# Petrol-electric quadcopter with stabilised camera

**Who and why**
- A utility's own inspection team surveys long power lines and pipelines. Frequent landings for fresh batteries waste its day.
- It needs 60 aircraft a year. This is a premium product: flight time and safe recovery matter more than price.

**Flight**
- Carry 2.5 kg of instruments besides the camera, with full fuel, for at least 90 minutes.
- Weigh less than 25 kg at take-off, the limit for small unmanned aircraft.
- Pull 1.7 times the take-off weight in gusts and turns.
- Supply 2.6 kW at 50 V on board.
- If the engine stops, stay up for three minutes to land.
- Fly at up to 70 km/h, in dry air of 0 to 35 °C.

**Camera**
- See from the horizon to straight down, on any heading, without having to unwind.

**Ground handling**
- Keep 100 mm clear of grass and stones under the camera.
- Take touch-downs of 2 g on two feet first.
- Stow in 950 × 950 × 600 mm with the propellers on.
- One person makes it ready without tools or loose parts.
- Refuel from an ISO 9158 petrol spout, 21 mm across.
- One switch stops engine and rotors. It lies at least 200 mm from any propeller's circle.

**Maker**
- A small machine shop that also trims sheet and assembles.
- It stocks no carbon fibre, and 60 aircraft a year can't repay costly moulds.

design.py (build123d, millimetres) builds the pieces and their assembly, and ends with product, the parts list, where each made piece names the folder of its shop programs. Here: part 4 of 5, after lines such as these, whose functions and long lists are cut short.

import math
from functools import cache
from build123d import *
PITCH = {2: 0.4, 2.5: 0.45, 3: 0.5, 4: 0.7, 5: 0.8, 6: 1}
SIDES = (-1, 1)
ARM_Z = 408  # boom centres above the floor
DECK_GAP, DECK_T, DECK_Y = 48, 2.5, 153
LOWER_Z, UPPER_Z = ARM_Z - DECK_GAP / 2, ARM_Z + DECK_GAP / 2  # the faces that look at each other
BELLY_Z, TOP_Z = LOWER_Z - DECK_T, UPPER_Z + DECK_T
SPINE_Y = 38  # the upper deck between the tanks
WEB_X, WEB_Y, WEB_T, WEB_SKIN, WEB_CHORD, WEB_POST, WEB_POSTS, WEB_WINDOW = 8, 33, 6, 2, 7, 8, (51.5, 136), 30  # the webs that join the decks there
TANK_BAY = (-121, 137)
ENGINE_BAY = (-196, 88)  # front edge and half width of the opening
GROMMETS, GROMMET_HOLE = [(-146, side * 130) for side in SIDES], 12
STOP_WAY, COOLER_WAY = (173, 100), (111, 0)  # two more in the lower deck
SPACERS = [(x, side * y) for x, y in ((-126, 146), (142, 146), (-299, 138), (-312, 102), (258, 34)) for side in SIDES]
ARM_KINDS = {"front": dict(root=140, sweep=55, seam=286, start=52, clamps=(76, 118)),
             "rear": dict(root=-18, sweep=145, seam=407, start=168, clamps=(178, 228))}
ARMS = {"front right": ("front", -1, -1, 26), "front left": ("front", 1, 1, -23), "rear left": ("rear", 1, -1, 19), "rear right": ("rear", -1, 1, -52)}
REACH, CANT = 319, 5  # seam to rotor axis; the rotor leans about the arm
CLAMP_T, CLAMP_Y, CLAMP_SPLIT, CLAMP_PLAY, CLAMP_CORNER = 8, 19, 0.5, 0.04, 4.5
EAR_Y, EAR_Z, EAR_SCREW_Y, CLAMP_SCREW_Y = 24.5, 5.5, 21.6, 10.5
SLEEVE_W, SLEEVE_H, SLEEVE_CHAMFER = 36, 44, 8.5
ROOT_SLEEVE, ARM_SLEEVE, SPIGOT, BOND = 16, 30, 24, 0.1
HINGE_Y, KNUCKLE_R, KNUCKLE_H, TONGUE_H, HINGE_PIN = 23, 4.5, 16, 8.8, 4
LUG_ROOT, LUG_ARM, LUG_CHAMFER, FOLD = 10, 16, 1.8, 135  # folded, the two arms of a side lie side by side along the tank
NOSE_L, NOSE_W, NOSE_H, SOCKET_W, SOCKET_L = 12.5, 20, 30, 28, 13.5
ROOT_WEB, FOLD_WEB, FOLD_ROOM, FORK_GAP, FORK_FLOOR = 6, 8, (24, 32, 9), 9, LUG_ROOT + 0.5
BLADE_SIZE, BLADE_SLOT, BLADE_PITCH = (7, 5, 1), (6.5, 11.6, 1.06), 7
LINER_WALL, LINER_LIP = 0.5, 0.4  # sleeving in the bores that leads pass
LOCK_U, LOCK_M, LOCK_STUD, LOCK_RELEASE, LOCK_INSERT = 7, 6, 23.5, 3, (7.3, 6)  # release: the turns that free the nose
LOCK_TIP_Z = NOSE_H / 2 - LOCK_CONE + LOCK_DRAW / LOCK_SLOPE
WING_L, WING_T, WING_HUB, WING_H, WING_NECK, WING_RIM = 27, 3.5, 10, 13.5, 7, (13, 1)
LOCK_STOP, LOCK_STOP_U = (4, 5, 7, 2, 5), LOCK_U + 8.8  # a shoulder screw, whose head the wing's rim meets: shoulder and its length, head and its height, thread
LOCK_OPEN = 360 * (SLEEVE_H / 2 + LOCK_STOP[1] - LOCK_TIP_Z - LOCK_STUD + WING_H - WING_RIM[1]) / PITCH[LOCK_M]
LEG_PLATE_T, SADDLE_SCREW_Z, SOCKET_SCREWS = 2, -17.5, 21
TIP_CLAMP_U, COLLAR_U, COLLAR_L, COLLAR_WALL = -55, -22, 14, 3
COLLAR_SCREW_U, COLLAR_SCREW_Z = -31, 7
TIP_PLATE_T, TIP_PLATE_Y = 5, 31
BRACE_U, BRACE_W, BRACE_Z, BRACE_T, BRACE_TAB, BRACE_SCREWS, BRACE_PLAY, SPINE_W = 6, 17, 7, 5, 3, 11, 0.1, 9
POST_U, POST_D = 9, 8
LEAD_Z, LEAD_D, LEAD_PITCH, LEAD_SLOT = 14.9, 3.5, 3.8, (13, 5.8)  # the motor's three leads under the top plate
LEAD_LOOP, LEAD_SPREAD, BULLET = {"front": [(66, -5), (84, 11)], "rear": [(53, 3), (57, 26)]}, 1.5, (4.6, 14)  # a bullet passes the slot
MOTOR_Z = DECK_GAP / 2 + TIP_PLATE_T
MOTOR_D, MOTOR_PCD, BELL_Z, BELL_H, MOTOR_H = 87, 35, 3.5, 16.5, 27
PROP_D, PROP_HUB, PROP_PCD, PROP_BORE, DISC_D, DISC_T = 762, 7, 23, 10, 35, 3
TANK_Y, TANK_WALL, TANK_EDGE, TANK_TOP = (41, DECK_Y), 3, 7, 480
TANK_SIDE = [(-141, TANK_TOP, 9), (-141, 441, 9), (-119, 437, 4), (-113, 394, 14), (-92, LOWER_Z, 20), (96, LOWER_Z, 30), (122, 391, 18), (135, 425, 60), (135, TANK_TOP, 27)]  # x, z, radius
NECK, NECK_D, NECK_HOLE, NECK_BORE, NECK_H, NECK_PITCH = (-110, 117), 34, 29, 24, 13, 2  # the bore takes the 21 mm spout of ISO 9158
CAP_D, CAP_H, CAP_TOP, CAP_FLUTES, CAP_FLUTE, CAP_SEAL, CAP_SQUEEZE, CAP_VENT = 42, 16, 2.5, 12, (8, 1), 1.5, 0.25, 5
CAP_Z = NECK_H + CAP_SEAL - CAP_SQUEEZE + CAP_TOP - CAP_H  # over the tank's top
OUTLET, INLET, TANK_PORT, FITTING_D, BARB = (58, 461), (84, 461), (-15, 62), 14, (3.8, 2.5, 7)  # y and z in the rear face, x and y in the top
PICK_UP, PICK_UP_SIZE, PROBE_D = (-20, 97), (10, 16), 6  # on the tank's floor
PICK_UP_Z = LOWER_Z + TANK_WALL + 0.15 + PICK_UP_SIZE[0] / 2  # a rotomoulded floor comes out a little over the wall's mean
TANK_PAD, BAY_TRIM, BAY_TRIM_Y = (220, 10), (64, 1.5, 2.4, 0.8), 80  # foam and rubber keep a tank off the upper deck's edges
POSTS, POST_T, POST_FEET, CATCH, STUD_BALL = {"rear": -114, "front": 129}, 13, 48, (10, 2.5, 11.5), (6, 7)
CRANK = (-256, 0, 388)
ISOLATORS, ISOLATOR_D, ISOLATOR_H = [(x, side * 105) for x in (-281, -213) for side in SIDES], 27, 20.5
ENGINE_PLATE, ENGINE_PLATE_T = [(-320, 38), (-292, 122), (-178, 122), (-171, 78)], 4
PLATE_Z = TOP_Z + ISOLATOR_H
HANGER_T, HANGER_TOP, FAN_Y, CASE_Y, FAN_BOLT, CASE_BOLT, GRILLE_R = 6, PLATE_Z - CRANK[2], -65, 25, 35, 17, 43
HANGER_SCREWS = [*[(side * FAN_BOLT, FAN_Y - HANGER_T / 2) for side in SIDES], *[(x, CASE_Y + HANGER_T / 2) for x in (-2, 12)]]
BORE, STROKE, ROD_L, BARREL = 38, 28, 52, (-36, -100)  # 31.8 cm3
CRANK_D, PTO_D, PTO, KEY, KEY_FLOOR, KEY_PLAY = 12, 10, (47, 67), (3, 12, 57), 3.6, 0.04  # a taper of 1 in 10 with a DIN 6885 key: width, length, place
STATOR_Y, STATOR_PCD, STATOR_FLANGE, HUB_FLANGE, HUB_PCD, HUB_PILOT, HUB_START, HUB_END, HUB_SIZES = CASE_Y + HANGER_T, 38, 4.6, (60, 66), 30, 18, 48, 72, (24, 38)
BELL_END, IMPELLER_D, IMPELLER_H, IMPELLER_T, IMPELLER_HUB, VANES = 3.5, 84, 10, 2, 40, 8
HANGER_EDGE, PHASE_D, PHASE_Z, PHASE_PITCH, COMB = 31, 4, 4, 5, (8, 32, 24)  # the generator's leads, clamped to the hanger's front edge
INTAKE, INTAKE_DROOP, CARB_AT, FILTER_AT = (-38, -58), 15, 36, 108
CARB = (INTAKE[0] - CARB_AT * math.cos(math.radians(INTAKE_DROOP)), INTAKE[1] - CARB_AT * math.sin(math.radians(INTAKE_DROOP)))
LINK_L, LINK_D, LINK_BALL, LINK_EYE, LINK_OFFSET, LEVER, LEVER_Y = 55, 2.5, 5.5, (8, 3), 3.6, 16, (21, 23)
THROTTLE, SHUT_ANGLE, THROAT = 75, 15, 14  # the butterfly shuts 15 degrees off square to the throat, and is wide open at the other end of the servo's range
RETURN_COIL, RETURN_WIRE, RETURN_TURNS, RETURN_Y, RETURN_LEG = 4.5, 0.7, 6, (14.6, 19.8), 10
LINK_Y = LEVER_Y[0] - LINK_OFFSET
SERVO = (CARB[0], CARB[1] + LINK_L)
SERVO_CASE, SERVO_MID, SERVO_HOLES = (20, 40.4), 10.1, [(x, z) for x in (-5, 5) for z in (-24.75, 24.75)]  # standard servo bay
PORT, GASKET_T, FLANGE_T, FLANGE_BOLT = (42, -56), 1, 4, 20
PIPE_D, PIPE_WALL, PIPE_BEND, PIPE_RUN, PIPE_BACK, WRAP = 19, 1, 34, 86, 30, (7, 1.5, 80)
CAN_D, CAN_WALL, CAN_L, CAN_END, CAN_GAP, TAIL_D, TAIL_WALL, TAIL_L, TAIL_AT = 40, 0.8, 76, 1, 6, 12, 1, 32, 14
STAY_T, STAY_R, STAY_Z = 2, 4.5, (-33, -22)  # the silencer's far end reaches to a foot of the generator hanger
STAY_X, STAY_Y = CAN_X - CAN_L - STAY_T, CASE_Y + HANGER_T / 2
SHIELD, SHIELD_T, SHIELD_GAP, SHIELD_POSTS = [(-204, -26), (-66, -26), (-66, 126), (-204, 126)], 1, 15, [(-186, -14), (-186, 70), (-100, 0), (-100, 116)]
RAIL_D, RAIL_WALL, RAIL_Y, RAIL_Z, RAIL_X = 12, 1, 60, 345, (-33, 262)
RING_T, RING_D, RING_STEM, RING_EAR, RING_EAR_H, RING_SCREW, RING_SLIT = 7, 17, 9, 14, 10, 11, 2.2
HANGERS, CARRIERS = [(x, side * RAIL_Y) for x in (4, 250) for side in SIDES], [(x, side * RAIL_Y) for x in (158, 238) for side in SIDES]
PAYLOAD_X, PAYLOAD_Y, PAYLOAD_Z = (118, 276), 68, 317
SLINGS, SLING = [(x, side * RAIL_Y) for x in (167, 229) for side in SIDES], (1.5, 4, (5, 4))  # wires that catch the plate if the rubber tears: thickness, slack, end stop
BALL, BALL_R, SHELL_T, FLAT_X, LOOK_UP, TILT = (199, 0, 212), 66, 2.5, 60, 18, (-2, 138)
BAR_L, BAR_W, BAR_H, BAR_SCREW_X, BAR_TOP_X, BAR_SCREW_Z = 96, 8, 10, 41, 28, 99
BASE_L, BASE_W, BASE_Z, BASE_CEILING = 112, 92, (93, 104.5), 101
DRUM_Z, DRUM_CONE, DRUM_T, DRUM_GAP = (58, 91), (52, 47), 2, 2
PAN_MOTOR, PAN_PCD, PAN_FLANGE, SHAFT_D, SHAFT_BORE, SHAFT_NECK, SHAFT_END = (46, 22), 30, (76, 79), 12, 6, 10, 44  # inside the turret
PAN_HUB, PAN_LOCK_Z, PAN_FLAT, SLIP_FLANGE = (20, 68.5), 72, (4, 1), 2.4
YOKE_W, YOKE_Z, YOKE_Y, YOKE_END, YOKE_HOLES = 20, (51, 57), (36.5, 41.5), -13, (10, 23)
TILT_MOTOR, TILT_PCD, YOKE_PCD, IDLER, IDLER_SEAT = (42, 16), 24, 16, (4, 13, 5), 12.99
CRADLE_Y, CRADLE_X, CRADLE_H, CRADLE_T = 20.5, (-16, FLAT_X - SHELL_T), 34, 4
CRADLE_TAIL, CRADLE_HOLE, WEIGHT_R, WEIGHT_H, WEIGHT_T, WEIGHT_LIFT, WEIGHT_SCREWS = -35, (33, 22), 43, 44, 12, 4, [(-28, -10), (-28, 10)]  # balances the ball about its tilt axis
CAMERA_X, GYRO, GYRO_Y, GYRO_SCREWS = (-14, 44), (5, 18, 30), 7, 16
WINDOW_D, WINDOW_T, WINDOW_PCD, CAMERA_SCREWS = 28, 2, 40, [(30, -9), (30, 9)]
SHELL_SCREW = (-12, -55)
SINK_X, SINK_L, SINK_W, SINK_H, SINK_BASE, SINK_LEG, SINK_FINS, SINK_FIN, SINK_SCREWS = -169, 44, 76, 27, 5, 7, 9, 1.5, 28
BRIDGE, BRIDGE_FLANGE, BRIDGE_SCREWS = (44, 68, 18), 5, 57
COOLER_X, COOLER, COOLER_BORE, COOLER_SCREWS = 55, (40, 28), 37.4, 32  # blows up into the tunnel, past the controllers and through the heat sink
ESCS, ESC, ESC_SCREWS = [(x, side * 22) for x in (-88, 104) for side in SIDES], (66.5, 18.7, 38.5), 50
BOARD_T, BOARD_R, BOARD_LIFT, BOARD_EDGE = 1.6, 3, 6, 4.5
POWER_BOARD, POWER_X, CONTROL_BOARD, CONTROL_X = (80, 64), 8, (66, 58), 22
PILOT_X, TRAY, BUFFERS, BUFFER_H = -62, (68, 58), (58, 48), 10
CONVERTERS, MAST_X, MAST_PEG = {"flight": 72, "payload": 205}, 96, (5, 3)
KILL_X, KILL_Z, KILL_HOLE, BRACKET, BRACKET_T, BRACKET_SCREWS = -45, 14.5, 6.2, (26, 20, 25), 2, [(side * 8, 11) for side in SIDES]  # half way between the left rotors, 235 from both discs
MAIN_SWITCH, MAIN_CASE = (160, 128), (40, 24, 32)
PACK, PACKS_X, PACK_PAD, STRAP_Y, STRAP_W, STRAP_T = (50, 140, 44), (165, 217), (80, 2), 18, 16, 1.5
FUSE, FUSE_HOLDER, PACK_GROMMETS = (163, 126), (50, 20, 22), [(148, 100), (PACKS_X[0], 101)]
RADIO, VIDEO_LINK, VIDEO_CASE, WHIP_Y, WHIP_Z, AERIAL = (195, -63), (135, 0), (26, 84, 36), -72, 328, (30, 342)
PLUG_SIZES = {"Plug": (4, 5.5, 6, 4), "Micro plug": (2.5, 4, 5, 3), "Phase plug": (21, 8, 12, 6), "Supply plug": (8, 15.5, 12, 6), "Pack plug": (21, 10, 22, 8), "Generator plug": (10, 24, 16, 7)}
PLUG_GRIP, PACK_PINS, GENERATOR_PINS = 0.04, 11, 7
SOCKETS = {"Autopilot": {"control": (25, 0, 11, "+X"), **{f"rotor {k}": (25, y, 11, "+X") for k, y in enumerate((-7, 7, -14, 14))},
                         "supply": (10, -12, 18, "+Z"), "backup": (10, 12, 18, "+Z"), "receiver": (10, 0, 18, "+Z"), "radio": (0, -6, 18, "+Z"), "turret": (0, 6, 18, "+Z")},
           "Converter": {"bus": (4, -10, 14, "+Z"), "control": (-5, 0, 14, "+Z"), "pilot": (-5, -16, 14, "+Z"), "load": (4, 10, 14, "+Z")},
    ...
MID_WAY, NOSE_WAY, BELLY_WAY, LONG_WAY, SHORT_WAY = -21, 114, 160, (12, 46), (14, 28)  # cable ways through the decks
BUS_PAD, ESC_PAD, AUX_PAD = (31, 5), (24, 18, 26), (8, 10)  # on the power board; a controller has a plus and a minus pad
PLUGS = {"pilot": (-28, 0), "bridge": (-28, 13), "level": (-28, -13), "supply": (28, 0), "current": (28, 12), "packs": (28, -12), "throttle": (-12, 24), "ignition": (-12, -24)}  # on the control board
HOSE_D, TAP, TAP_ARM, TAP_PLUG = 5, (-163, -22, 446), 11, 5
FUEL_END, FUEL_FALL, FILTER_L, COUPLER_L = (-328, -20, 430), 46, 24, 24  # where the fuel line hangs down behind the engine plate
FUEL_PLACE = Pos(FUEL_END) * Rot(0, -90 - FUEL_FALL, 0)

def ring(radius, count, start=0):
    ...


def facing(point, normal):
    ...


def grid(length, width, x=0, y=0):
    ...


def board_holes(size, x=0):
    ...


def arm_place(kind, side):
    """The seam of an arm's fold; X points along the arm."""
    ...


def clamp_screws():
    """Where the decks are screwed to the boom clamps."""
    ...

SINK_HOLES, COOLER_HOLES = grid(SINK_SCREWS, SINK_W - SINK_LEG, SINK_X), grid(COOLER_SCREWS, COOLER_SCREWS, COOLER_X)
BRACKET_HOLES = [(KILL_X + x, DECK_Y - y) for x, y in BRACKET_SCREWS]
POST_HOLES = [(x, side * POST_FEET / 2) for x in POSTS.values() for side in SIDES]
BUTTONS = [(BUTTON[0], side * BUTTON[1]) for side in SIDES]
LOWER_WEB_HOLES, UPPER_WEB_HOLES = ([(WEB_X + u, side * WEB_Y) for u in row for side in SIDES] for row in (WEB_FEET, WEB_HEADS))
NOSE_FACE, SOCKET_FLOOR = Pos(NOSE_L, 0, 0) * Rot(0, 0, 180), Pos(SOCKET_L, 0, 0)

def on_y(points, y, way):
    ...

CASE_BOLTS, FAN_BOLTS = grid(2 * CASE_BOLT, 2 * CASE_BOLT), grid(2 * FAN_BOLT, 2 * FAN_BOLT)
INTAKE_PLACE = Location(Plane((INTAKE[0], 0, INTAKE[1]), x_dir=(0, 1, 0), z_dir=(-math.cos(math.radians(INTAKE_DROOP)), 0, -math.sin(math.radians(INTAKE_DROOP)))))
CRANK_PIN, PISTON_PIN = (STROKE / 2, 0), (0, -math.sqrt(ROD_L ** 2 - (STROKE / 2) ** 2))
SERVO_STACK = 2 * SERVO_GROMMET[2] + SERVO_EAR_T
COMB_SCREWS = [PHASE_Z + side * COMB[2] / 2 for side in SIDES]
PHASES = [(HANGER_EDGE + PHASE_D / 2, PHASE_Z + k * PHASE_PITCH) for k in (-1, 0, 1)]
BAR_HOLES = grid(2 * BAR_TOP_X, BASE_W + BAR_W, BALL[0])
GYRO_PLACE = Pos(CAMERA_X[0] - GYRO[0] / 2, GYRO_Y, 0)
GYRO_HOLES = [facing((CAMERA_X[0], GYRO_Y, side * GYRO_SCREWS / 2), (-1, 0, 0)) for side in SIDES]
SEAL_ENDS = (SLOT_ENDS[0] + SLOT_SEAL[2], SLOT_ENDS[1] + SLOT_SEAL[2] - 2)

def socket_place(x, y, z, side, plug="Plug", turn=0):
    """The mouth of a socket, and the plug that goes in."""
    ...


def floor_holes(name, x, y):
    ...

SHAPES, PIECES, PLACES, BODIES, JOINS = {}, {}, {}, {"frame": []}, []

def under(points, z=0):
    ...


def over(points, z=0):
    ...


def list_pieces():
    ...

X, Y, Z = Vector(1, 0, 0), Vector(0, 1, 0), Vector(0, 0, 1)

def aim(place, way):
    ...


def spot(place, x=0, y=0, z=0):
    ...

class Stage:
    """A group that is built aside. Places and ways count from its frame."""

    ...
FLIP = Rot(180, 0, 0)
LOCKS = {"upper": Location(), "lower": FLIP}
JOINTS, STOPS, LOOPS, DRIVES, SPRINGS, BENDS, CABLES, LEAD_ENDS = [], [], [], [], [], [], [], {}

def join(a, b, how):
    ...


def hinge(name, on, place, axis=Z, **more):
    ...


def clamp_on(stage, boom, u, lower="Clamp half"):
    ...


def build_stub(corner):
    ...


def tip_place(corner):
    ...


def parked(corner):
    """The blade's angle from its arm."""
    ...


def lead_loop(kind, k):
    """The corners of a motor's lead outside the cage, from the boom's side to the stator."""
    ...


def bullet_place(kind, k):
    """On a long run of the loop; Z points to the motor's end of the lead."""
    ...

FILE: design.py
def fit_arm(craft, corner, root):
    kind, side, hand, _ = ARMS[corner]
    fold, rotor, seam, tip = f"fold {corner}", f"rotor {corner}", arm_place(kind, side), tip_place(corner)
    arm = Stage(f"arm {corner}", tip, fold)
    boom = arm.put("Outer boom", Pos(ARM_SLEEVE - REACH, 0, 0))
    sleeve = arm.put("Fold sleeve A" if hand > 0 else "Fold sleeve B", Pos(-REACH, 0, 0) * Rot(-hand * CANT + 180 * (hand < 0), 0, 0), way=-X)
    join(sleeve, boom, "glue")
    upright = tip.inverse() * seam
    join(arm.put("Blade plug", upright * SOCKET_FLOOR, way=-X), sleeve, "glue")
    for turn in LOCKS.values():
        arm.put("Lock insert", place := upright * turn * Pos(LOCK_U, 0, SLEEVE_H / 2 - PITCH[LOCK_M] / 2 - LOCK_INSERT[1]), way=Vector(aim(place, Z)), travel=10)
    clamp_on(arm, boom, TIP_CLAMP_U)
    cage = Stage(f"cage {corner}", tip, fold)
    collar = cage.put("Tip collar")
    join(cage.put("Tip liner", way=X), collar, "glue")
    cage.put("Tip brace", Location(), FLIP, way=X)
    cage.screw("cap", 2.5, 8, *[facing((COLLAR_U - COLLAR_WALL, 0, way * (BRACE_Z + BRACE_T / 2)), -X) for way in SIDES])
    cage.put("Tip post", Pos(POST_U, 0, -BRACE_Z), way=X)
    cage.screw("button", 3, 10, *[turn * Pos(POST_U, 0, BRACE_Z + BRACE_T) for turn in (Location(), FLIP)])
    arm.take(cage, X)
    arm.screw("button", 3, 6, *[place for way in SIDES for place in on_y([(COLLAR_SCREW_U, z * COLLAR_SCREW_Z) for z in SIDES], way * CLAMP_Y, way)])
    head = Stage(f"motor {corner}", tip * Pos(0, 0, MOTOR_Z), fold)
    head.put("Motor plate", Pos(0, 0, -TIP_PLATE_T))
    spin = Rot(0, 0, parked(corner))
    stator, bell = head.copy("Motor stator"), head.copy("Motor bell", spin, rotor)
    head.step([stator, bell, head.copy("Motor winding", Pos(0, 0, 5)), *[head.copy("Motor bearing", Pos(0, 0, z)) for z in (1, 13)]])
    head.screw("button", 4, 10, *under(ring(MOTOR_PCD / 2, 4, 45), -TIP_PLATE_T))
    arm.take(head)
    arm.put("Guard plate", FLIP * Pos(0, 0, DECK_GAP / 2), way=-Z)
    for turn in (Location(), FLIP):
        arm.screw("button", 3, 10, *[turn * Pos(TIP_CLAMP_U, way * CLAMP_SCREW_Y, MOTOR_Z) for way in SIDES])
        arm.screw("button", 2.5, 8, *[turn * place for way in SIDES for place in on_y([(BRACE_U + u * BRACE_SCREWS / 2, MOTOR_Z - TIP_PLATE_T / 2) for u in SIDES], way * (TIP_PLATE_Y + BRACE_TAB), way)])
    craft.take(arm, Vector(aim(seam, X)), 30)
    craft.put("Bullet", *[tip * bullet_place(kind, k) for k in (-1, 0, 1)], way=Vector(aim(tip, X)), travel=80, body=fold)
    pivot = seam * Pos(0, hand * HINGE_Y, 0)
    join(pin := craft.put("Hinge pin", pivot * Pos(0, 0, KNUCKLE_H / 2) * Rot(0, 0, 180 * (hand < 0))), root, "press")
    # The spring pin is tight in the sleeve's tongue too, and its 1.2 N m of friction keep a folded arm where it is put; on a 15 degree slope the arm's weight asks 0.5.
    # The front arm of a side folds first, with the rear propeller turned across its arm; each folds with its own propeller in line.
    front, rear = (f"{end} {corner.split()[1]}" for end in ARM_KINDS)
    first = {f"rotor {front}": -parked(front) % 180, f"rotor {rear}": (90 * (kind == "front") - parked(rear)) % 180}
    if kind == "rear":
        first.update({f"{level} lock {front}": 360 * LOCK_RELEASE for level in LOCKS}, **{f"fold {front}": FOLD})
    hinge(fold, "frame", pivot, hand * Z, range=[0, FOLD], after={**{f"{level} lock {corner}": 360 * LOCK_RELEASE for level in LOCKS}, **first}, holds_by=[pin, sleeve])
    for level, turn in LOCKS.items():  # the locking insert keeps a screw from shaking loose. The stop keeps it in the sleeve; it goes in past the wing, which is turned across the arm
        name, point = f"{level} lock {corner}", seam * Pos(LOCK_U, 0, 0) * Rot(0, 0, 90) * turn * Pos(0, 0, LOCK_TIP_Z)
        lock = Stage(name, point, name)
        join(lock.put("Lock stud"), wing := lock.put("Wing", Pos(0, 0, LOCK_STUD - WING_H)), "glue")
        craft.take(lock, Vector(aim(point, Z)), 20)
        stop = craft.put("Lock stop", seam * turn * Pos(LOCK_STOP_U, 0, SLEEVE_H / 2), way=Vector(aim(point, Z)), travel=20, body=fold)
        hinge(name, fold, point, type="screw", pitch=PITCH[LOCK_M], range=[0, LOCK_OPEN])
        STOPS.append({"joint": name, "at": LOCK_OPEN, "between": [wing, stop]})
    STOPS.extend({"joint": fold, "at": angle, "between": [sleeve, root]} for angle in (0, FOLD))
    hinge(rotor, fold, head.frame)
    DRIVES.append({"joint": rotor, "by": [stator, bell], "rated": 2.4, "peak": 4.5, "speed": 24000, "brake": False})


def fit_propeller(craft, corner):
    rotor, hub = f"rotor {corner}", tip_place(corner) * Pos(0, 0, MOTOR_Z + MOTOR_H) * Rot(0, 0, parked(corner))
    craft.put("Propeller CCW" if ARMS[corner][2] > 0 else "Propeller CW", hub, way=Vector(aim(hub, Z)), body=rotor)
    craft.put("Propeller disc", hub * Pos(0, 0, PROP_HUB), way=Vector(aim(hub, Z)), body=rotor)
    craft.screw("cap", 3, 16, *[hub * place for place in over(ring(PROP_PCD / 2, 4, 45), PROP_HUB + DISC_T)], body=rotor, finish="blackened steel")


def fit_board(stage, name, size, x, deck_z):
    """The spacers lock the screws in the deck as studs, so that the board comes off from above."""
    holes = board_holes(size, x)
    stage.screw("button", 3, 16, *under(holes, deck_z - DECK_T))
    stage.put("Board spacer", *over(holes, deck_z))
    stage.put(name, Pos(x, 0, deck_z + BOARD_LIFT))
    stage.put("Lock nut M3", *over(holes, deck_z + BOARD_LIFT + BOARD_T))


def plug_in(stage, case, *uses, **more):
    """Into the sockets named, or else into all."""
    name, number = case.rsplit("-", 1)
    for use in uses or SOCKETS.get(name, {}):
        mouth, plug = socket_place(*SOCKETS[name][use])
        (_, _, length, depth), mouth = PLUG_SIZES[plug], stage.frame.inverse() * PLACES[name][int(number) - 1] * mouth
        join(stage.put(plug, mouth, way=Vector(aim(mouth, Z)), travel=depth + 1, **more), case, "press")
        LEAD_ENDS[case, use] = spot(stage.frame * mouth, z=length - depth)


def fit_unit(stage, name, places, deck_z, thickness=DECK_T, extra=(), uses=()):
    """A place is x and y, or x, y and a turn."""
    for x, y, *turn in places:
        stand = Pos(x, y, deck_z) * Rot(0, 0, sum(turn))
        stage.step([case := stage.copy(name, stand), *[stage.copy(*other) for other in extra]])
        plug_in(stage, case, *uses)
    stage.screw("button", 3, 8, *under([hole for x, y, *_ in places for hole in floor_holes(name, x, y)], deck_z - thickness))


def fit_grommets(stage, name, plate, places, z):
    for place in over(places, z):
        join(stage.put(name, place, travel=8), plate, "snap")


def build_rails():
    top, rails = PAYLOAD_Z + DECK_T, Stage("rails")
    rails.put("Payload plate", Pos(0, 0, PAYLOAD_Z))
    rails.put("Turret bar", *[Pos(BALL) * Rot(0, 0, turn) * Pos(0, -(BASE_W + BAR_W) / 2, 0) for turn in (0, 180)], way=-Z)
    rails.screw("button", 3, 10, *over(BAR_HOLES, top))
    carriers, hangers = [Pos(x, y, RAIL_Z) * (FLIP if y > 0 else Rot(0, 180, 0)) for x, y in CARRIERS], [Pos(x, y, RAIL_Z) * Rot(0, 0, 180 * (y > 0)) for x, y in HANGERS]
    rails.put("Damper", *over(CARRIERS, top))  # the turret swings on them at about 25 Hz, under the rotors' 42, the blades' 85 and the engine's 200
    rails.screw("button", 3, 6, *under(CARRIERS, PAYLOAD_Z))
    rings = rails.put("Rail carrier", *carriers)
    fit_unit(rails, "Radio", [RADIO], top, extra=[("Whip", Location(Plane((RADIO[0] - 19, WHIP_Y, WHIP_Z), x_dir=Z, z_dir=-X)))])
    fit_unit(rails, "Video link", [VIDEO_LINK], top, extra=[("Video aerial", facing((VIDEO_LINK[0] - VIDEO_CASE[0] / 2, *AERIAL), -X))])
    wires = rails.put("Catch wire", *over(SLINGS, RAIL_Z))  # the rails then pass through their rings
    crimps = rails.put("Wire stop", *over(SLINGS, PAYLOAD_Z - SLING[1] - SLING[2][1]), way=-Z)
    tubes = rails.put("Rail", *[facing((RAIL_X[0], side * RAIL_Y, RAIL_Z), X) for side in SIDES], way=-X, travel=300)
    rings = rings + rails.put("Rail hanger", *hangers[:2], way=-X, travel=50) + rails.put("Rail hanger", *hangers[2:], way=X, travel=30)
    for k, clip in enumerate(rings):
        join(clip, tubes[k % 2], "clamp")
    for k, (wire, crimp) in enumerate(zip(wires, crimps)):
        join(wire, tubes[k % 2], "glue")
        join(crimp, wire, "press")
    rails.screw("cap", 2.5, 10, *[place * facing((0, RING_SCREW, RING_EAR_H / 2 * head), Z * head) for head, places in ((-1, carriers), (1, hangers)) for place in places])
    return rails


KILL_PLACE = Location(Plane((KILL_X, DECK_Y, BELLY_Z - KILL_Z), x_dir=X, z_dir=Y))


def build_lower_deck():
    deck, sink = Stage("lower deck"), Pos(SINK_X, 0, LOWER_Z + SINK_H)
    plate = deck.put("Lower deck", Pos(0, 0, BELLY_Z))
    fit_grommets(deck, "Grommet", plate, [*GROMMETS, STOP_WAY, COOLER_WAY], BELLY_Z)
    fit_grommets(deck, "Short grommet", plate, [(BELLY_WAY, 0)], BELLY_Z)
    deck.put("Cord button", *over(BUTTONS, BELLY_Z), way=-Z)
    deck.put("Shield spacer", *under(SHIELD_POSTS, BELLY_Z), way=-Z)
    deck.screw("countersunk", 3, 8, *over(BUTTONS + SHIELD_POSTS, LOWER_Z))
    deck.put("Cooling fan", Pos(COOLER_X, 0, BELLY_Z), way=-Z)
    deck.screw("countersunk", 3, 35, *over(COOLER_HOLES, LOWER_Z))
    deck.put("Lock nut M3", *under(COOLER_HOLES, BELLY_Z - COOLER[1]), way=-Z)
    deck.put("Switch bracket", Pos(KILL_X, DECK_Y, BELLY_Z) * FLIP, way=-Z)
    deck.screw("countersunk", 3, 10, *over(BRACKET_HOLES, LOWER_Z))
    deck.put("Lock nut M3", *under(BRACKET_HOLES, BELLY_Z - BRACKET_T), way=-Z)
    deck.put("Kill switch", KILL_PLACE, way=-Y, travel=20)
    deck.put("Switch nut", KILL_PLACE, way=Y)
    deck.put("Heat sink", sink)
    deck.screw("button", 3, 8, *under(SINK_HOLES, BELLY_Z))
    plug_in(deck, deck.put("Rectifier", sink), "bus", "control")
    deck.screw("cap", 4, 10, *[sink * Pos(0, side * BRIDGE_SCREWS / 2, BRIDGE_FLANGE) for side in SIDES])
    fit_board(deck, "Power board", POWER_BOARD, POWER_X, LOWER_Z)
    fit_unit(deck, "Speed controller", [(x, y, 180 * (x < 0)) for x, y in ESCS], LOWER_Z, uses=("bus", "pilot"))
    fit_unit(deck, "Converter", [(CONVERTERS["payload"], 0, 180)], LOWER_Z, uses=("bus", "pilot", "load"))
    for side in SIDES:  # with a tank and a web off, the controllers and the power board come out sideways
        place = Pos(WEB_X, side * WEB_Y, LOWER_Z) * Rot(0, 0, 180 * (side < 0))
        web = deck.put("Spine web", place, way=side * Y, travel=140)
        join(deck.put("Tank pad", place * Pos(0, WEB_T / 2, DECK_GAP), way=side * Y), web, "glue")
    fit_unit(deck, "Main switch", [MAIN_SWITCH], LOWER_Z)
    deck.put("Deck spacer", *over(SPACERS, LOWER_Z))
    deck.screw("button", 3, 8, *under(SPACERS + LOWER_WEB_HOLES, BELLY_Z))
    return deck


def build_upper_deck():
    deck, tray = Stage("upper deck"), Stage("autopilot")
    plate = deck.put("Upper deck", Pos(0, 0, UPPER_Z))
    for x, way in zip(TANK_BAY, (X, -X)):
        for side in SIDES:
            join(deck.put("Bay trim", Pos(x, side * BAY_TRIM_Y, UPPER_Z) * Rot(0, 0, 180 * (x < 0)), way=way, travel=10), plate, "glue")
    for name, places in (("Grommet", PACK_GROMMETS), ("Long grommet", [(MID_WAY, 0)]), ("Short grommet", [(NOSE_WAY, 0)])):
        fit_grommets(deck, name, plate, places, UPPER_Z)
    deck.studs = deck.put("Ball stud", *over(POST_HOLES, TOP_Z))
    deck.put("Lock nut M3", *under(POST_HOLES, UPPER_Z), way=-Z)
    deck.step(tap := [deck.copy("Fuel tap", Pos(TAP)), deck.copy("Tap lever", Pos(TAP), "tap")])
    deck.screw("button", 3, 8, *under([TAP[:2]], UPPER_Z))
    hinge("tap", "frame", Pos(TAP), -Z, range=[0, 90], holds_by=tap)
    fit_unit(deck, "Fuse holder", [FUSE], TOP_Z)
    for x, y in ISOLATORS:
        deck.step([deck.copy(f"Isolator {part}", Pos(x, y, TOP_Z)) for part in ("base", "spring", "cap")])
    deck.screw("button", 4, 8, *under(ISOLATORS, UPPER_Z))
    fit_board(deck, "Control board", CONTROL_BOARD, CONTROL_X, TOP_Z)
    fit_unit(deck, "Converter", [(CONVERTERS["flight"], 0)], TOP_Z)
    fit_unit(deck, "Satellite receiver", [(MAST_X, 0)], TOP_Z)
    feet, level = grid(*BUFFERS, PILOT_X), TOP_Z + BUFFER_H
    deck.put("Pilot buffer", *over(feet, TOP_Z))
    deck.screw("button", 3, 6, *under(feet, UPPER_Z))
    tray.put("Pilot tray", Pos(PILOT_X, 0, level))
    fit_unit(tray, "Autopilot", [(PILOT_X, 0)], level + LEG_PLATE_T, LEG_PLATE_T)
    deck.take(tray)
    deck.screw("button", 3, 6, *over(feet, level + LEG_PLATE_T))
    return deck


def build_exhaust():
    exhaust = Stage("exhaust", Pos(CRANK) * Pos(PORT[0] + GASKET_T, 0, PORT[1]))
    header = exhaust.put("Exhaust header")
    join(exhaust.put("Exhaust flange", Location(Plane.YZ), way=-X, travel=10), header, "weld")
    can = Stage("silencer", exhaust.frame * Location(Plane((PIPE_RUN - CAN_GAP - CAN_END, 2 * PIPE_BEND, 0), x_dir=Y, z_dir=-X)))
    shell, inlet = can.put("Silencer shell"), can.put("Silencer inlet", Pos(0, 0, -CAN_END), way=-Z)
    for part in (inlet, can.put("Silencer end", Pos(0, 0, CAN_L)), can.put("Tail pipe", facing((CAN_D / 2 - 3, 0, CAN_L - TAIL_AT), X), way=X)):
        join(part, shell, "weld")
    exhaust.take(can, -X)
    join(inlet, header, "weld")
    join(exhaust.put("Header wrap", facing((10, 0, 0), X), in_place="wound"), header, "tie")
    return exhaust


def build_power_plant():
    plant = Stage("power plant", Pos(CRANK))
    head, along = Pos(0, 0, BARREL[1]), lambda y: Location(Plane((0, y, 0), x_dir=Z, z_dir=Y))
    case, crank, shaft = plant.copy("Crankcase"), plant.copy("Crankshaft", body="crank"), plant.copy("Throttle shaft", Pos(CARB[0], 0, CARB[1]), "throttle")
    spring = plant.copy("Throttle spring", coil := Location(Plane((CARB[0], 0, CARB[1]), x_dir=-X, z_dir=Y)))
    SPRINGS.append({"copy": spring, "from": ["frame", spot(plant.frame * coil, RETURN_COIL, 0, RETURN_LEG)], "to": ["throttle", spot(plant.frame * coil, RETURN_COIL, 0, LEVER_Y[1])]})
    plant.step([case, crank, shaft, spring, plant.copy("Cylinder"), plant.copy("Engine shroud"), plant.copy("Fan flywheel", body="crank"), plant.copy("Connecting rod", body="rod"), plant.copy("Piston", body="piston"),
                *[plant.copy("Main bearing", facing((0, side * 11, 0), side * Y)) for side in SIDES], *[plant.copy("Crank seal", facing((0, side * 24.5, 0), -side * Y)) for side in SIDES],
                plant.copy("Spark plug", head), plant.copy("Plug cap", head), plant.copy("Carburettor", INTAKE_PLACE), plant.copy("Air filter", INTAKE_PLACE * Pos(0, 0, FILTER_AT - 19))])
    plant.put("Parallel key", Pos(0, KEY[2], KEY_FLOOR), travel=10, body="crank")
    plant.put("Fan hanger", way=-Y)
    plant.screw("cap", 5, 16, *on_y([(x, z) for x, z in FAN_BOLTS if z > 0], FAN_Y - HANGER_T, -1))
    plant.put("Generator hanger", way=Y, travel=50)
    plant.screw("countersunk", 5, 16, *on_y(CASE_BOLTS, STATOR_Y, 1))
    plant.put("Generator stator", along(STATOR_Y), way=Y)
    plant.screw("button", 4, 10, *on_y(ring(STATOR_PCD / 2, 4), STATOR_Y + STATOR_FLANGE, 1))
    plant.put("Lead clamp", way=X)
    plant.screw("button", 3, 14, *[facing((HANGER_EDGE + COMB[0], STAY_Y, z), X) for z in COMB_SCREWS])
    plant.put("Generator hub", along(HUB_START), way=Y, travel=50, body="crank")
    plant.put("Hub washer", along(HUB_END), way=Y, body="crank")
    plant.screw("cap", 6, 20, along(HUB_END + 3), body="crank", grade="alloy steel, class 12.9")
    plant.put("Generator bell", along(STATOR_Y), way=Y, travel=50, body="crank")
    plant.put("Generator fan", along(HUB_FLANGE[1] + BELL_END), way=Y, body="crank")
    plant.screw("button", 4, 20, *on_y(ring(HUB_PCD / 2, 4, 45), HUB_FLANGE[1] + BELL_END + IMPELLER_H, 1), body="crank")
    output, ears = Pos(SERVO[0], 0, SERVO[1]), on_y([(SERVO[0] + x, SERVO[1] + SERVO_MID + z) for x, z in SERVO_HOLES], STATOR_Y, 1)
    servo = [plant.copy("Servo case", output), plant.copy("Servo horn", output, "servo")]
    plant.step(servo + [plant.copy(name, ear) for name in ("Servo grommet", "Servo eyelet") for ear in ears], -X)
    plant.screw("button", 2.5, 12, *[ear * Pos(0, 0, SERVO_STACK + 0.5) for ear in ears])
    balls = {body: facing((x - LEVER, LINK_Y, z), Y) for body, (x, z) in (("throttle", CARB), ("servo", SERVO))}
    plant.step([plant.copy("Throttle link", Pos(balls["throttle"].position), "link"), *[plant.copy("Link ball", ball, body) for body, ball in balls.items()]], -X)
    for body, ball in balls.items():
        plant.screw("button", 2.5, 8, ball * Pos(0, 0, LEVER_Y[1] - LINK_Y), body=body)
    plant.put("Exhaust gasket", Pos(PORT[0], 0, PORT[1]) * Location(Plane.YZ), way=X)
    plant.take(build_exhaust(), X)
    plant.screw("cap", 5, 12, *[facing((PORT[0] + GASKET_T + FLANGE_T, side * FLANGE_BOLT, PORT[1]), X) for side in SIDES])
    plant.screw("cap", 3, 10, *[facing((STAY_X + STAY_T, STAY_Y, z), X) for z in STAY_Z])
    at = lambda point, y=0: plant.frame * Pos(point[0], y, point[1])
    hinge("crank", "frame", plant.frame, Y, holds_by="load")  # the gas turns it with 2.25 N m at 12000 rpm; to start, the bridge drives the generator with up to 4 N m
    hinge("rod", "crank", at(CRANK_PIN), Y)
    hinge("piston", "frame", at(PISTON_PIN), type="slide", range=[-ROD_L - STROKE / 2 - PISTON_PIN[1], STROKE / 2 - ROD_L - PISTON_PIN[1]])
    LOOPS.append({"between": ["rod", "piston"], "at": spot(at(PISTON_PIN)), "axis": tuple(Y)})
    hinge("servo", "frame", at(SERVO, STATOR_Y - 6), Y, range=[-THROTTLE / 2, THROTTLE / 2])
    hinge("link", "servo", at((SERVO[0] - LEVER, SERVO[1]), LINK_Y), Y)
    hinge("throttle", "frame", at(CARB), Y)
    LOOPS.append({"between": ["link", "throttle"], "at": spot(at((CARB[0] - LEVER, CARB[1]), LINK_Y)), "axis": tuple(Y)})
    DRIVES.append({"joint": "servo", "by": servo, "rated": 0.4, "peak": 1, "speed": 400, "brake": False})
    return plant


LENS = Pos(BALL) * Rot(0, -LOOK_UP, 0)


def build_turret():
    turret, ball, cradle = Stage("turret", Pos(BALL), "pan"), Stage("ball", Pos(BALL), "pan"), Stage("cradle", LENS, "tilt")
    level, motor = Rot(0, -LOOK_UP, 0), Location(Plane((0, YOKE_Y[0], 0), x_dir=Z, z_dir=Y))
    frame = cradle.put("Camera cradle")
    cradle.step(tilt := [cradle.copy("Tilt stator", level.inverse() * motor, "pan"), cradle.copy("Tilt rotor", motor)], Y)
    cradle.screw("countersunk", 2.5, 8, *on_y(ring(TILT_PCD / 2, 4, 45), CRADLE_Y - CRADLE_T, -1))
    join(cradle.put("Window", facing((CRADLE_X[1] - WINDOW_T, 0, 0), X), way=X), frame, "glue")
    cradle.put("Camera", travel=50)
    cradle.screw("button", 2.5, 8, *on_y(CAMERA_SCREWS, CRADLE_Y, 1))
    plug_in(cradle, cradle.put("Gyro board", GYRO_PLACE, way=-X))
    cradle.screw("button", 2.5, 8, *[hole * Pos(0, 0, GYRO[0]) for hole in GYRO_HOLES])
    cradle.put("Counterweight", way=-X)
    cradle.screw("button", 3, 10, *on_y(WEIGHT_SCREWS, -CRADLE_Y, -1))

    yoke, idler = ball.put("Yoke"), facing((0, -YOKE_Y[1], 0), Y)
    ball.step(rings := [ball.copy("Idler outer ring", idler), ball.copy("Idler inner ring", idler, "tilt")], -Y)
    join(rings[0], yoke, "press")
    shaft = ball.put("Pan shaft")
    join(ball.put("Shaft liner", Pos(0, 0, SHAFT_END - LINER_LIP)), shaft, "glue")
    join(plug := ball.put("Ball plug"), shaft, "glue")
    ball.put("Yoke nut", Pos(0, 0, YOKE_Z[0] - 5), way=-Z, travel=12)
    ball.screw("set", 3, 5, facing((YOKE_W / 2, 0, sum(YOKE_Z) / 2), X))
    ball.take(cradle, -Z, 70)
    ball.screw("button", 2.5, 8, *on_y(ring(YOKE_PCD / 2, 4, 45), YOKE_Y[1], 1))
    plug_in(ball, tilt[0])
    ball.put("Idler spacer", facing((0, -YOKE_Y[0], 0), Y), way=-Z, body="tilt")
    ball.screw("cap", 4, 25, facing((0, -YOKE_Y[1], 0), -Y), body="tilt")
    for side, name, turn in ((-1, "right", FLIP), (1, "left", Location())):
        half = Stage(f"shell {name}", LENS, "tilt")
        shell = half.put(f"Ball shell {name}")
        join(seal := half.put("Slot seal", Rot(0, -sum(SEAL_ENDS) / 2, 0) * turn, way=-side * Y, travel=20), shell, "glue")
        BENDS.append([seal, shaft])
        ball.take(half, side * Y, 80)
    ball.screw("countersunk", 2.5, 6, *[level * facing((FLAT_X, y, z), X) for y, z in ring(WINDOW_PCD / 2, 4, 45)], body="tilt")
    ball.screw("tapping", 2.9, 9.5, level * on_y([SHELL_SCREW], 3, 1)[0], body="tilt")

    turret.put("Turret base", body="frame")
    turret.step(pan := [turret.copy("Pan stator", Pos(0, 0, BASE_CEILING), "frame"), turret.copy("Pan rotor", Pos(0, 0, BASE_CEILING))], -Z)
    turret.screw("button", 3, 8, *over(ring(PAN_PCD / 2, 4, 45), BASE_Z[1]), body="frame")
    turret.step(slip := [turret.copy("Slip ring", Pos(0, 0, BASE_Z[1]), "frame"), turret.copy("Slip ring rotor", Pos(0, 0, BASE_Z[1]))])
    join(slip[1], pan[1], "glue")  # soft silicone, which turns it and puts no side load on it
    turret.screw("button", 2.5, 5, *over(ring(9.5, 3), BASE_Z[1] + SLIP_FLANGE), body="frame")
    turret.put("Pan hub", way=-Z)
    turret.put("Turret collar", way=-Z)
    turret.screw("button", 3, 10, *under(ring(PAN_PCD / 2, 4, 45), PAN_FLANGE[0] - 3))
    turret.take(ball, -Z, 70)
    join(plug, slip[1], "press")
    turret.screw("set", 3, 5, facing((0, PAN_HUB[0] / 2, PAN_LOCK_Z), Y))
    hinge("pan", "frame", Pos(BALL) * Pos(0, 0, DRUM_Z[1]))
    hinge("tilt", "pan", Pos(BALL), Y, range=list(TILT))
    DRIVES.extend({"joint": joint, "by": by, "rated": 0.1, "peak": 0.2, "speed": 120, "brake": False} for joint, by in (("pan", pan), ("tilt", tilt)))
    return turret

def fit_tank(craft, side, name):
    tank, cap = Stage(f"tank {name}"), Stage(f"cap {name}", Pos(NECK[0], side * NECK[1], TANK_TOP + CAP_Z), f"cap {name}")
    shell = tank.put(f"Tank {name}")
    join(tank.put("Filler neck", Pos(NECK[0], side * NECK[1], TANK_TOP)), shell, "weld")
    strainer = tank.put("Pick-up", Pos(PICK_UP[0], side * PICK_UP[1], PICK_UP_Z), path=[[0, side * (OUTLET[0] - PICK_UP[1]), OUTLET[1] - PICK_UP_Z], [TANK_SIDE[0][0] - PICK_UP[0] - 20, 0, 0]])
    join(strainer, shell, "rests")
    for y, z in [OUTLET] + [INLET] * (side < 0):
        join(tank.put("Tank outlet", facing((TANK_SIDE[0][0], side * y, z), -X), way=-X), shell, "press")
    port = Pos(TANK_PORT[0], side * TANK_PORT[1], TANK_TOP)
    tank.step(fitting := [tank.copy(part, port) for part in (["Air valve"] if side > 0 else ["Probe grommet", "Level probe"])], travel=100)
    join(fitting[0], shell, "press")
    lid = cap.put("Tank cap")
    join(lid, cap.put("Cap seal", Pos(0, 0, CAP_H - CAP_TOP - CAP_SEAL), way=-Z), "press")
    join(lid, cap.put("Cap vent", Pos(0, 0, CAP_H), way=-Z), "press")
    tank.take(cap)
    join(tank.put("Cap cord", cap.frame, body=cap.name, in_place="tied"), lid, "press")  # the toggle goes in lengthways, before the cap is screwed on
    hinge(cap.name, "frame", cap.frame, type="screw", pitch=NECK_PITCH, range=[0, 360 * 7], comes_out=True)
    craft.take(tank, side * Y, 130)
    strap = craft.put(f"Shock cord {name}", in_place="tied")
    for held in (shell, "Upper deck-1"):
        join(strap, held, "tie")


def build_canopy(studs):
    canopy = Stage("canopy")
    shell = canopy.put("Canopy")
    join(canopy.put("Edge trim", in_place="opened"), shell, "glue")
    posts = [canopy.put(f"Canopy post {end}", way=-Z, travel=60) for end in POSTS]
    for post in posts:
        join(post, shell, "glue")
    for k, socket in enumerate(canopy.put("Stud socket", *over(POST_HOLES, TOP_Z), way=-Z)):
        join(socket, posts[k // 2], "glue")
        join(socket, studs[k], "snap")
    return canopy


def build_aircraft():
    craft, stubs, upper = Stage("aircraft"), {corner: build_stub(corner) for corner in ARMS}, build_upper_deck()
    craft.take(build_lower_deck())
    for stub in stubs.values():
        craft.take(stub, Vector(aim(stub.frame, X)), 200)
    craft.screw("button", 3, 8, *under(clamp_screws(), BELLY_Z))
    for k in range(len(ESCS)):
        plug_in(craft, f"Speed controller-{k + 1}", "phases")
    craft.put("Heat shield", Pos(0, 0, shield := BELLY_Z - SHIELD_GAP - SHIELD_T), way=-Z)
    craft.screw("button", 3, 8, *under(SHIELD_POSTS, shield))
    craft.take(build_rails(), -Z)
    craft.screw("countersunk", 3, 8, *over(HANGERS, LOWER_Z))
    craft.take(upper)
    craft.screw("countersunk", 3, 8, *over(clamp_screws() + SPACERS + UPPER_WEB_HOLES, TOP_Z))
    for corner in ARMS:
        fit_arm(craft, corner, stubs[corner].root)
    craft.put("Engine plate", Pos(0, 0, PLATE_Z))
    craft.put("Lock nut M4", *over(ISOLATORS, PLATE_Z + ENGINE_PLATE_T))
    craft.take(build_power_plant(), -X, 280)
    craft.screw("countersunk", 3, 10, *over([(CRANK[0] + x, y) for x, y in HANGER_SCREWS], PLATE_Z + ENGINE_PLATE_T))
    plug_in(craft, "Rectifier-1", "generator", path=[[-13, 0, 0], [0, 0, 20], [-150, 0, 0]])  # in from the tail, over the crankcase
    fit_tank(craft, -1, "right")
    fit_tank(craft, 1, "left")
    craft.put("Fuel filter", FUEL_PLACE, way=-X, travel=90)
    coupler = FUEL_PLACE * Pos(0, 0, FILTER_L + 4)
    craft.step([craft.copy("Fuel coupler", coupler), craft.copy("Coupler collet", coupler), craft.copy("Coupler collet", coupler * Pos(0, 0, COUPLER_L) * FLIP)], -X, 70)
    craft.take(build_turret(), -Z)
    craft.screw("countersunk", 3, 14, *[Pos(BALL) * place for side in SIDES for place in on_y([(way * BAR_SCREW_X, BAR_SCREW_Z) for way in SIDES], side * (BASE_W / 2 + BAR_W), side)], finish="stainless steel")
    join(craft.put("Pack pad", Pos(sum(PACKS_X) / 2, 0, TOP_Z)), "Upper deck-1", "glue")
    stands = over([(x, 0) for x in PACKS_X], TOP_Z + PACK_PAD[1])
    packs = [craft.put("Battery pack", stands[0], travel=60)]
    join(craft.put("Pack cushion", stands[0] * Pos((PACKS_X[1] - PACKS_X[0]) / 2, 0, PACK[2] / 2), way=X, travel=10), packs[0], "glue")
    packs.append(craft.put("Battery pack", stands[1], travel=60))
    for strap in craft.put("Pack strap", *over([(sum(PACKS_X) / 2, side * STRAP_Y) for side in SIDES], UPPER_Z), in_place="tied"):
        for pack in packs:
            join(strap, pack, "tie")
    for pack in packs:
        plug_in(craft, pack)
    craft.take(build_canopy(upper.studs), travel=160)
    for corner in ARMS:
        fit_propeller(craft, corner)
    return craft


# ---- Cables and hoses

def cable(d, finish, *corners, body="frame"):
    """Straight runs between corners, bent round each; a name among the corners is the body that carries the rest."""
    points, bodies = [], []
    for corner in corners:
        if isinstance(corner, str):
            body = corner
        else:
            points.append(Vector(corner))
            bodies.append(body)
    runs = [b - a for a, b in zip(points, points[1:])]
    ways = [run.normalized() for run in runs]
    turns = [0] + [math.tan(math.radians(a.get_angle(b)) / 2) for a, b in zip(ways, ways[1:])] + [0]
    through = [(bodies[0], points[0], ways[0])]
    for k in range(1, len(runs)):
        if turns[k] < 0.01:
            through.append((bodies[k], points[k], ways[k]))
            continue
        radius = min(6 * d, runs[k - 1].length / (turns[k - 1] + turns[k]), runs[k].length / (turns[k] + turns[k + 1]))
        start, end, inward = points[k] - ways[k - 1] * radius * turns[k], points[k] + ways[k] * radius * turns[k], (ways[k] - ways[k - 1]).normalized()
        middle = points[k] + inward * radius * (math.hypot(1, turns[k]) - 1)
        through += [(bodies[k], start, ways[k - 1]), (bodies[k], middle, (ways[k - 1] + ways[k]).normalized()), (bodies[k], end, ways[k])]
    through.append((bodies[-1], points[-1], ways[-1]))
    through = [p for p, q in zip(through, through[1:] + [None]) if q is None or (q[1] - p[1]).length > 0.3]
    CABLES.append({"d": d, "finish": finish, "through": [[name, [round(v, 2) for v in point], [round(v, 4) for v in way]] for name, point, way in through]})


SHEATH, PLUS_LEAD = "#15171c rubber", "#b3261e rubber"
PILOT, FLIGHT, PAYLOAD = "Autopilot-1", "Converter-1", "Converter-2"


def lay_motor_leads(corner):
    """Three lengths: from the controller's plug to the fold's socket, from the fold's plug to the bullet, and the motor's own. None of them crosses the fold."""
    kind, side, hand, _ = ARMS[corner]
    seam, tip, inner, fold = arm_place(kind, side), tip_place(corner), ARM_KINDS[kind]["start"] - ARM_KINDS[kind]["seam"], f"fold {corner}"
    x, y, _ = LEAD_ENDS[f"Speed controller-{2 * (kind == 'front') + (side > 0) + 1}", "phases"]
    for k in (-1, 0, 1):
        t, blade, bullet = k * LEAD_PITCH, k * BLADE_PITCH, tip * bullet_place(kind, k)
        loop, before = [spot(tip, *point) for point in lead_loop(kind, k)], 1 if kind == "rear" else 3
        cable(LEAD_D, SHEATH, (x, y, ARM_Z + t), *[(x - 12.5, y, ARM_Z + t)] * (kind == "rear"), spot(seam, inner - 25, 0, t), spot(seam, -70, 0, t), spot(seam, -40, 0, blade), spot(seam, -ROOT_WEB, 0, blade))
        cable(LEAD_D, SHEATH, spot(seam, SOCKET_L + FOLD_WEB, 0, blade), spot(seam, 55, 0, blade), spot(tip, -118, 0, t), spot(tip, -80, t, t / 2 + 5), spot(tip, -45, t, LEAD_Z), spot(tip, -14, t, LEAD_Z),
              *loop[:before], spot(bullet), body=fold)
        cable(LEAD_D, SHEATH, spot(bullet, z=BULLET[1]), *loop[before:], body=fold)


def lay_power():
    pad = lambda x, y, z=LOWER_Z + BOARD_LIFT + BOARD_T: (POWER_X + x, y, z)
    level, plug, bus = ARM_Z, LEAD_ENDS["Rectifier-1", "generator"], LEAD_ENDS["Rectifier-1", "bus"]
    for k, (x, z) in enumerate(PHASES, -1):  # from the winding through the clamp, away from the bell; the two bends then give with the isolators
        x, y, z = CRANK[0] + x, plug[1] + k * GENERATOR_PINS, CRANK[2] + z
        cable(PHASE_D, SHEATH, (x, STATOR_Y + 6, z), (x, y, z), (x + 5, y, plug[2]), (plug[0], y, plug[2]))
    for side, finish in ((1, PLUS_LEAD), (-1, SHEATH)):
        y = side * BUS_PAD[1]
        cable(5, finish, (bus[0], y, bus[2]), pad(-BUS_PAD[0], y, bus[2]), pad(-BUS_PAD[0], y))
        for k, (x, y) in enumerate(ESCS, 1):
            way, across, end = math.copysign(1, x), math.copysign(ESC_PAD[1 + (side < 0)], y), LEAD_ENDS[f"Speed controller-{k}", "bus"]
            cable(3.5, finish, pad(way * ESC_PAD[0], across), pad(way * ESC_PAD[0], across, end[2]), (end[0], across, end[2]))
    pole = lambda pack, sign, out=0: tuple(Vector(LEAD_ENDS[f"Battery pack-{pack}", "bus"]) + (0, out, sign * PACK_PINS / 2))
    fuse_y, fuse_z, switch_y, (plus, minus), lane = FUSE[1] - FUSE_HOLDER[1] / 2, TOP_Z + 14, MAIN_SWITCH[1] - MAIN_CASE[1] / 2, PACK_GROMMETS, 152
    home = lambda side, z: [(lane, 55, z), (lane, y := side * BUS_PAD[1], z), (lane - 28, y, z), (lane - 66, y, level), pad(BUS_PAD[0], y, level), pad(BUS_PAD[0], y)]
    cable(5, PLUS_LEAD, pole(1, 1), pole(1, 1, 16), pole(2, -1, 16), pole(2, -1))
    cable(5, PLUS_LEAD, pole(2, 1), pole(2, 1, 19), (FUSE[0] + 20, fuse_y - 2, fuse_z + 5))
    cable(5, PLUS_LEAD, (plus[0], fuse_y, fuse_z), (*plus, fuse_z), (*plus, level), (plus[0], switch_y, level))
    cable(5, PLUS_LEAD, (plus[0], switch_y, LOWER_Z + 7), (*plus, LOWER_Z + 7), *home(1, LOWER_Z + 7))
    cable(5, SHEATH, pole(1, -1), (*minus, pole(1, -1)[2]), (*minus, LOWER_Z + 13), *home(-1, LOWER_Z + 13))
    x, y = AUX_PAD
    cable(2.5, SHEATH, pad(x, -y), pad(x, -y, level + 6), (NOSE_WAY - 3, -y, level + 6), (NOSE_WAY - 3, -y, TOP_Z + 27), *rising(FLIGHT, "bus", TOP_Z + 27)[::-1])
    cable(2.5, SHEATH, pad(x, y), pad(x, y, level + 6), *rising(PAYLOAD, "bus", level + 6)[::-1])


def rising(case, use, z):
    """From a plug straight up to the height given."""
    return [end := LEAD_ENDS[case, use], (*end[:2], z)]


def lay_signals():
    board = lambda name, z: [(CONTROL_X + PLUGS[name][0], PLUGS[name][1], height) for height in (TOP_Z + BOARD_LIFT + BOARD_T, z)]
    lane, low, high, higher, (aft_slot, fore_slot) = SPINE_Y - 4, TOP_Z + 10.5, TOP_Z + 25, TOP_Z + 41, (NOSE_WAY - 3, NOSE_WAY + 3)
    for k, (x, y) in enumerate(ESCS):
        start, end, drop = LEAD_ENDS[PILOT, f"rotor {k}"], LEAD_ENDS[f"Speed controller-{k + 1}", "pilot"], MID_WAY + math.copysign(2.5, x)
        cable(2, SHEATH, start, (drop, *start[1:]), (drop, start[1], UPPER_Z - 3), (drop, *end[1:]), end)
    cable(2, SHEATH, *board("pilot", LEAD_ENDS[PILOT, "control"][2]), LEAD_ENDS[PILOT, "control"])
    bridge = LEAD_ENDS["Rectifier-1", "control"]
    cable(2, SHEATH, *board("bridge", high), (MID_WAY, 19.5, high), (MID_WAY, 19.5, bridge[2]), (MID_WAY - 30, *bridge[1:]), bridge)
    cable(2.5, SHEATH, *board("supply", high), *rising(FLIGHT, "control", high)[::-1])
    cable(2.5, SHEATH, *rising(FLIGHT, "pilot", higher), *rising(PILOT, "supply", higher)[::-1])
    cable(2.5, SHEATH, *rising(PAYLOAD, "pilot", UPPER_Z - 11), (BELLY_WAY, 10.5, UPPER_Z - 11), (fore_slot, 10.5, UPPER_Z - 11), (fore_slot, 10.5, higher), *rising(PILOT, "backup", higher)[::-1])
    cable(2.5, SHEATH, (MAST_X - 5.5, 0, low), (MAST_X - 5.5, 0, higher), *rising(PILOT, "receiver", higher)[::-1])
    fan = BELLY_Z - COOLER[1] / 2
    cable(2, SHEATH, *rising(FLIGHT, "load", high), (aft_slot, 5, high), (aft_slot, 5, UPPER_Z - 8), (*COOLER_WAY, ARM_Z + 4), (*COOLER_WAY, fan), (COOLER_X + COOLER[0] / 2, 0, fan))
    current, run = LEAD_ENDS["Main switch-1", "current"], UPPER_Z - 14.5
    cable(2, SHEATH, *board("current", high + 6), (aft_slot, 10.5, high + 6), (aft_slot, 10.5, run), (current[0] - 5, 10.5, run), (current[0] - 5, 70, run), (current[0], 90, current[2]), current)
    above = TOP_Z + PACK_PAD[1] + PACK[2] + 8.5
    (x, y, z), (far, *_) = (LEAD_ENDS[f"Battery pack-{k}", "heat"] for k in (1, 2))
    cable(1.5, SHEATH, *board("packs", above), (x - 1, y, above), (x - 1, y, z))
    cable(1.5, SHEATH, (x + 1, y, z), (x + 1, y, above), (far, y, above), (far, y, z))
    probe, rise = (TANK_PORT[0], -TANK_PORT[1]), (CONTROL_X + PLUGS["level"][0], -lane)
    cable(2, SHEATH, *board("level", low + 7), (*rise, low + 7), (*rise, TANK_TOP + 17), (*probe, TANK_TOP + 17), (*probe, TANK_TOP + 8))
    servo, magneto = (CRANK[0] + SERVO[0], STATOR_Y + 25), (CRANK[0] + 33, CRANK[2] + 44)
    aft = lambda name, side, z: [*board(name, high), (-20, side * lane, high), (-125, side * lane, high), (-150, side * lane, z)]
    cable(2.5, SHEATH, *aft("throttle", 1, low), (-175, servo[1], low), (*servo, low), (*servo, CRANK[2] + SERVO[1] + SERVO_MID + SERVO_CASE[1] / 2))
    cable(2, SHEATH, *aft("ignition", -1, low - 6), (-190, -44, low - 6), (magneto[0], -44, low), (magneto[0], -44, magneto[1]))
    tag = lambda way: [spot(KILL_PLACE, way * 3, way * 2.4, -BRACKET_T - depth) for depth in (15, 21.5)]
    (x, y), stop = GROMMETS[1], LEAD_ENDS["Main switch-1", "stop"]
    cable(2, SHEATH, *tag(-1), (x, y, tag(-1)[0][2]), (x, y, UPPER_Z - 7), (x + 8, 95, UPPER_Z - 7), (x - 14, 52, UPPER_Z - 7), (ENGINE_BAY[0] - 8, 44, UPPER_Z - 3), (ENGINE_BAY[0] - 8, -24, UPPER_Z - 3),
          (magneto[0] + 12, -38, magneto[1] + 6), (magneto[0], -38, magneto[1]))
    cable(2, SHEATH, *tag(1), (*STOP_WAY, tag(1)[0][2]), (*STOP_WAY, stop[2]), stop)
    cable(4, SHEATH, *[(CRANK[0] + x, y, CRANK[2] + z) for x, y, z in ((21.7, 0, -136.4), (38, 0, -139.4), (33, -34, -131), (16, -44, -116), (16, -44, -91.7))])

    down = lambda y, lower, end: [(fore_slot, y, higher + 5), (fore_slot, y, UPPER_Z - 11), (*lower, UPPER_Z - 11), (*lower, end)]
    video, command, camera, pan = (LEAD_ENDS["Video link-1", use] for use in ("supply", "pilot", "camera", "pan"))
    radio = LEAD_ENDS["Radio-1", "pilot"]
    cable(2.5, SHEATH, *rising(PAYLOAD, "load", ARM_Z + 4), (BELLY_WAY + 2, video[1], ARM_Z + 4), (BELLY_WAY + 2, *video[1:]), video)
    cable(2, SHEATH, *rising(PILOT, "turret", higher + 5), *down(5.5, (BELLY_WAY, command[1]), command[2]), command)
    cable(2.5, SHEATH, *rising(PILOT, "radio", higher + 5), *down(-10, (BELLY_WAY - 2.5, -4), radio[2]), (radio[0], -28, radio[2]), radio)
    cable(2.5, SHEATH, camera, (BALL[0] - 18, *camera[1:]), (BALL[0] - 5, 3.7, camera[2]))
    at = lambda *points: [tuple(Vector(BALL) + p) for p in points]
    cable(1.5, SHEATH, pan, *at((-34, 0, pan[2] - BALL[2]), (-34, 0, BASE_CEILING - 3), (-PAN_MOTOR[0] / 2, 0, BASE_CEILING - 3)))
    tilt, gyro = LEAD_ENDS["Tilt stator-1", "drive"], LEAD_ENDS["Gyro board-1", "camera"]
    cable(1.5, SHEATH, *at((0, 1.2, PAN_FLANGE[1]), (0, 1.2, SHAFT_END - 8), (0, tilt[1] - 3, SHAFT_END - 10), (0, tilt[1], SHAFT_END - 17)), tilt, body="pan")
    cable(2, SHEATH, *at((0, -1.2, PAN_FLANGE[1]), (0, -1.2, SHAFT_END - 13), (-12, 3, SHAFT_END - 10)), "tilt", spot(LENS * GYRO_PLACE, z=35), gyro, body="pan")


def lay_fuel():
    x, (y, z), barb = TANK_SIDE[0][0], OUTLET, BARB[2] - 1
    for side in SIDES:
        floor = (side * PICK_UP[1], PICK_UP_Z)
        cable(HOSE_D, "#e0b020 rubber", (x + TANK_WALL + 3 + barb, side * y, z), (x + 45, side * y, z), (PICK_UP[0] - 45, *floor), (PICK_UP[0] - PICK_UP_SIZE[1] / 2 - barb, *floor))
    x, aft = x - 2 - barb, TAP[0] - 2
    cable(HOSE_D, SHEATH, (x, y, z), (aft, y, z), (aft, y - 33, z + 13), (aft, 29 - INLET[0], z + 13), (aft, -INLET[0], INLET[1]), (x, -INLET[0], INLET[1]))
    cable(HOSE_D, SHEATH, (x, -y, z), (aft - 1, -y, z), (TAP[0], TAP[1] - 19, TAP[2]), (TAP[0], TAP[1] - TAP_ARM + 1, TAP[2]))
    cable(HOSE_D, SHEATH, (TAP[0], TAP[1] + TAP_ARM - 1, TAP[2]), (TAP[0], 5, TAP[2]), (TAP[0] - 40, 5, TAP[2]), (CRANK[0] - 20, FUEL_END[1], TAP[2]),
          spot(FUEL_PLACE, z=(FUEL_END[2] - TAP[2]) / math.sin(math.radians(FUEL_FALL))), spot(FUEL_PLACE))
    cable(HOSE_D, SHEATH, spot(FUEL_PLACE, z=FILTER_L), spot(FUEL_PLACE, z=FILTER_L + 4))
    carb = Pos(CRANK) * INTAKE_PLACE
    cable(HOSE_D, SHEATH, spot(FUEL_PLACE, z=FILTER_L + 4 + COUPLER_L), spot(FUEL_PLACE, z=FILTER_L + 12 + COUPLER_L), (-366, -30, 350), spot(carb, -42, 12, CARB_AT), spot(carb, -20, 12, CARB_AT))


def lay_cables():
    for corner in ARMS:
        lay_motor_leads(corner)
    lay_power()
    lay_signals()
    lay_fuel()


def copies(name):
    return [place * SHAPES[name] for place in PLACES[name]]


if __name__ == "__main__":
    list_pieces()
    aircraft = build_aircraft()
    lay_cables()
    assembly = Compound(children=[
        *copies("Lower deck"),  # Lower deck
        *copies("Upper deck"),  # Upper deck
        *copies("Front stub"),  # Front stub
        *copies("Rear stub"),  # Rear stub
        *copies("Outer boom"),  # Outer boom
        *copies("Leg plate"),  # Leg plate
        *copies("Leg"),  # Leg
        *copies("Rail"),  # Rail
        *copies("Payload plate"),  # Payload plate
        *copies("Pilot tray"),  # Pilot tray
        *copies("Lead clamp"),  # Lead clamp
        *copies("Clamp half"),  # Clamp half
        *copies("Leg saddle"),  # Leg saddle
        *copies("Leg socket"),  # Leg socket
        *copies("Spine web"),  # Spine web
        *copies("Tip collar"),  # Tip collar
        *copies("Tip post"),  # Tip post
        *copies("Motor plate"),  # Motor plate
        *copies("Rail hanger"),  # Rail hanger
        *copies("Rail carrier"),  # Rail carrier
        *copies("Turret base"),  # Turret base
        *copies("Pan hub"),  # Pan hub
        *copies("Yoke"),  # Yoke
        *copies("Generator fan"),  # Generator fan
        *copies("Fan hanger"),  # Fan hanger
        *copies("Generator hanger"),  # Generator hanger
        *copies("Turret bar"),  # Turret bar
        *copies("Camera cradle"),  # Camera cradle
        *copies("Cord button"),  # Cord button
        *copies("Deck spacer"),  # Deck spacer
        *copies("Tip brace"),  # Tip brace
        *copies("Wing"),  # Wing
        *copies("Lock stud"),  # Lock stud
        *copies("Guard plate"),  # Guard plate
        *copies("Fold root"),  # Fold root
        *copies("Fold sleeve A"),  # Fold sleeve A
        *copies("Fold sleeve B"),  # Fold sleeve B
        *copies("Generator hub"),  # Generator hub
        *copies("Engine plate"),  # Engine plate
        *copies("Pan shaft"),  # Pan shaft
        *copies("Heat sink"),  # Heat sink
        *copies("Switch bracket"),  # Switch bracket
        *copies("Heat shield"),  # Heat shield
        *copies("Counterweight"),  # Counterweight
        *copies("Exhaust flange"),  # Exhaust flange
        *copies("Exhaust header"),  # Exhaust header
        *copies("Silencer shell"),  # Silencer shell
        *copies("Silencer inlet"),  # Silencer inlet
        *copies("Silencer end"),  # Silencer end
        *copies("Tail pipe"),  # Tail pipe
        *copies("Canopy"),  # Canopy
        *copies("Canopy post rear"),  # Canopy post rear
        *copies("Canopy post front"),  # Canopy post front
        *copies("Tank left"),  # Tank left
        *copies("Tank right"),  # Tank right
        *copies("Filler neck"),  # Filler neck
        *copies("Tank cap"),  # Tank cap
        *copies("Cap seal"),  # Cap seal
        *copies("Turret collar"),  # Turret collar
        *copies("Ball shell left"),  # Ball shell left
        *copies("Ball shell right"),  # Ball shell right
        *copies("Power board"),  # Power board
        *copies("Control board"),  # Control board
        *copies("Motor stator"),  # Motor stator
        *copies("Motor winding"),  # Motor winding
        *copies("Motor bearing"),  # Motor bearing
        *copies("Motor bell"),  # Motor bell
        *copies("Propeller CCW"),  # Propeller CCW
        *copies("Propeller CW"),  # Propeller CW
        *copies("Propeller disc"),  # Propeller disc
        *copies("Foot"),  # Foot
        *copies("Hinge pin"),  # Hinge pin
        *copies("Lock insert"),  # Lock insert
        *copies("Lock stop"),  # Lock stop
        *copies("Cap cord"),  # Cap cord
        *copies("Catch wire"),  # Catch wire
        *copies("Wire stop"),  # Wire stop
        *copies("Blade socket"),  # Blade socket
        *copies("Blade plug"),  # Blade plug
        *copies("Bullet"),  # Bullet
        *copies("Rivet"),  # Rivet
        *copies("Grommet"),  # Grommet
        *copies("Long grommet"),  # Long grommet
        *copies("Short grommet"),  # Short grommet
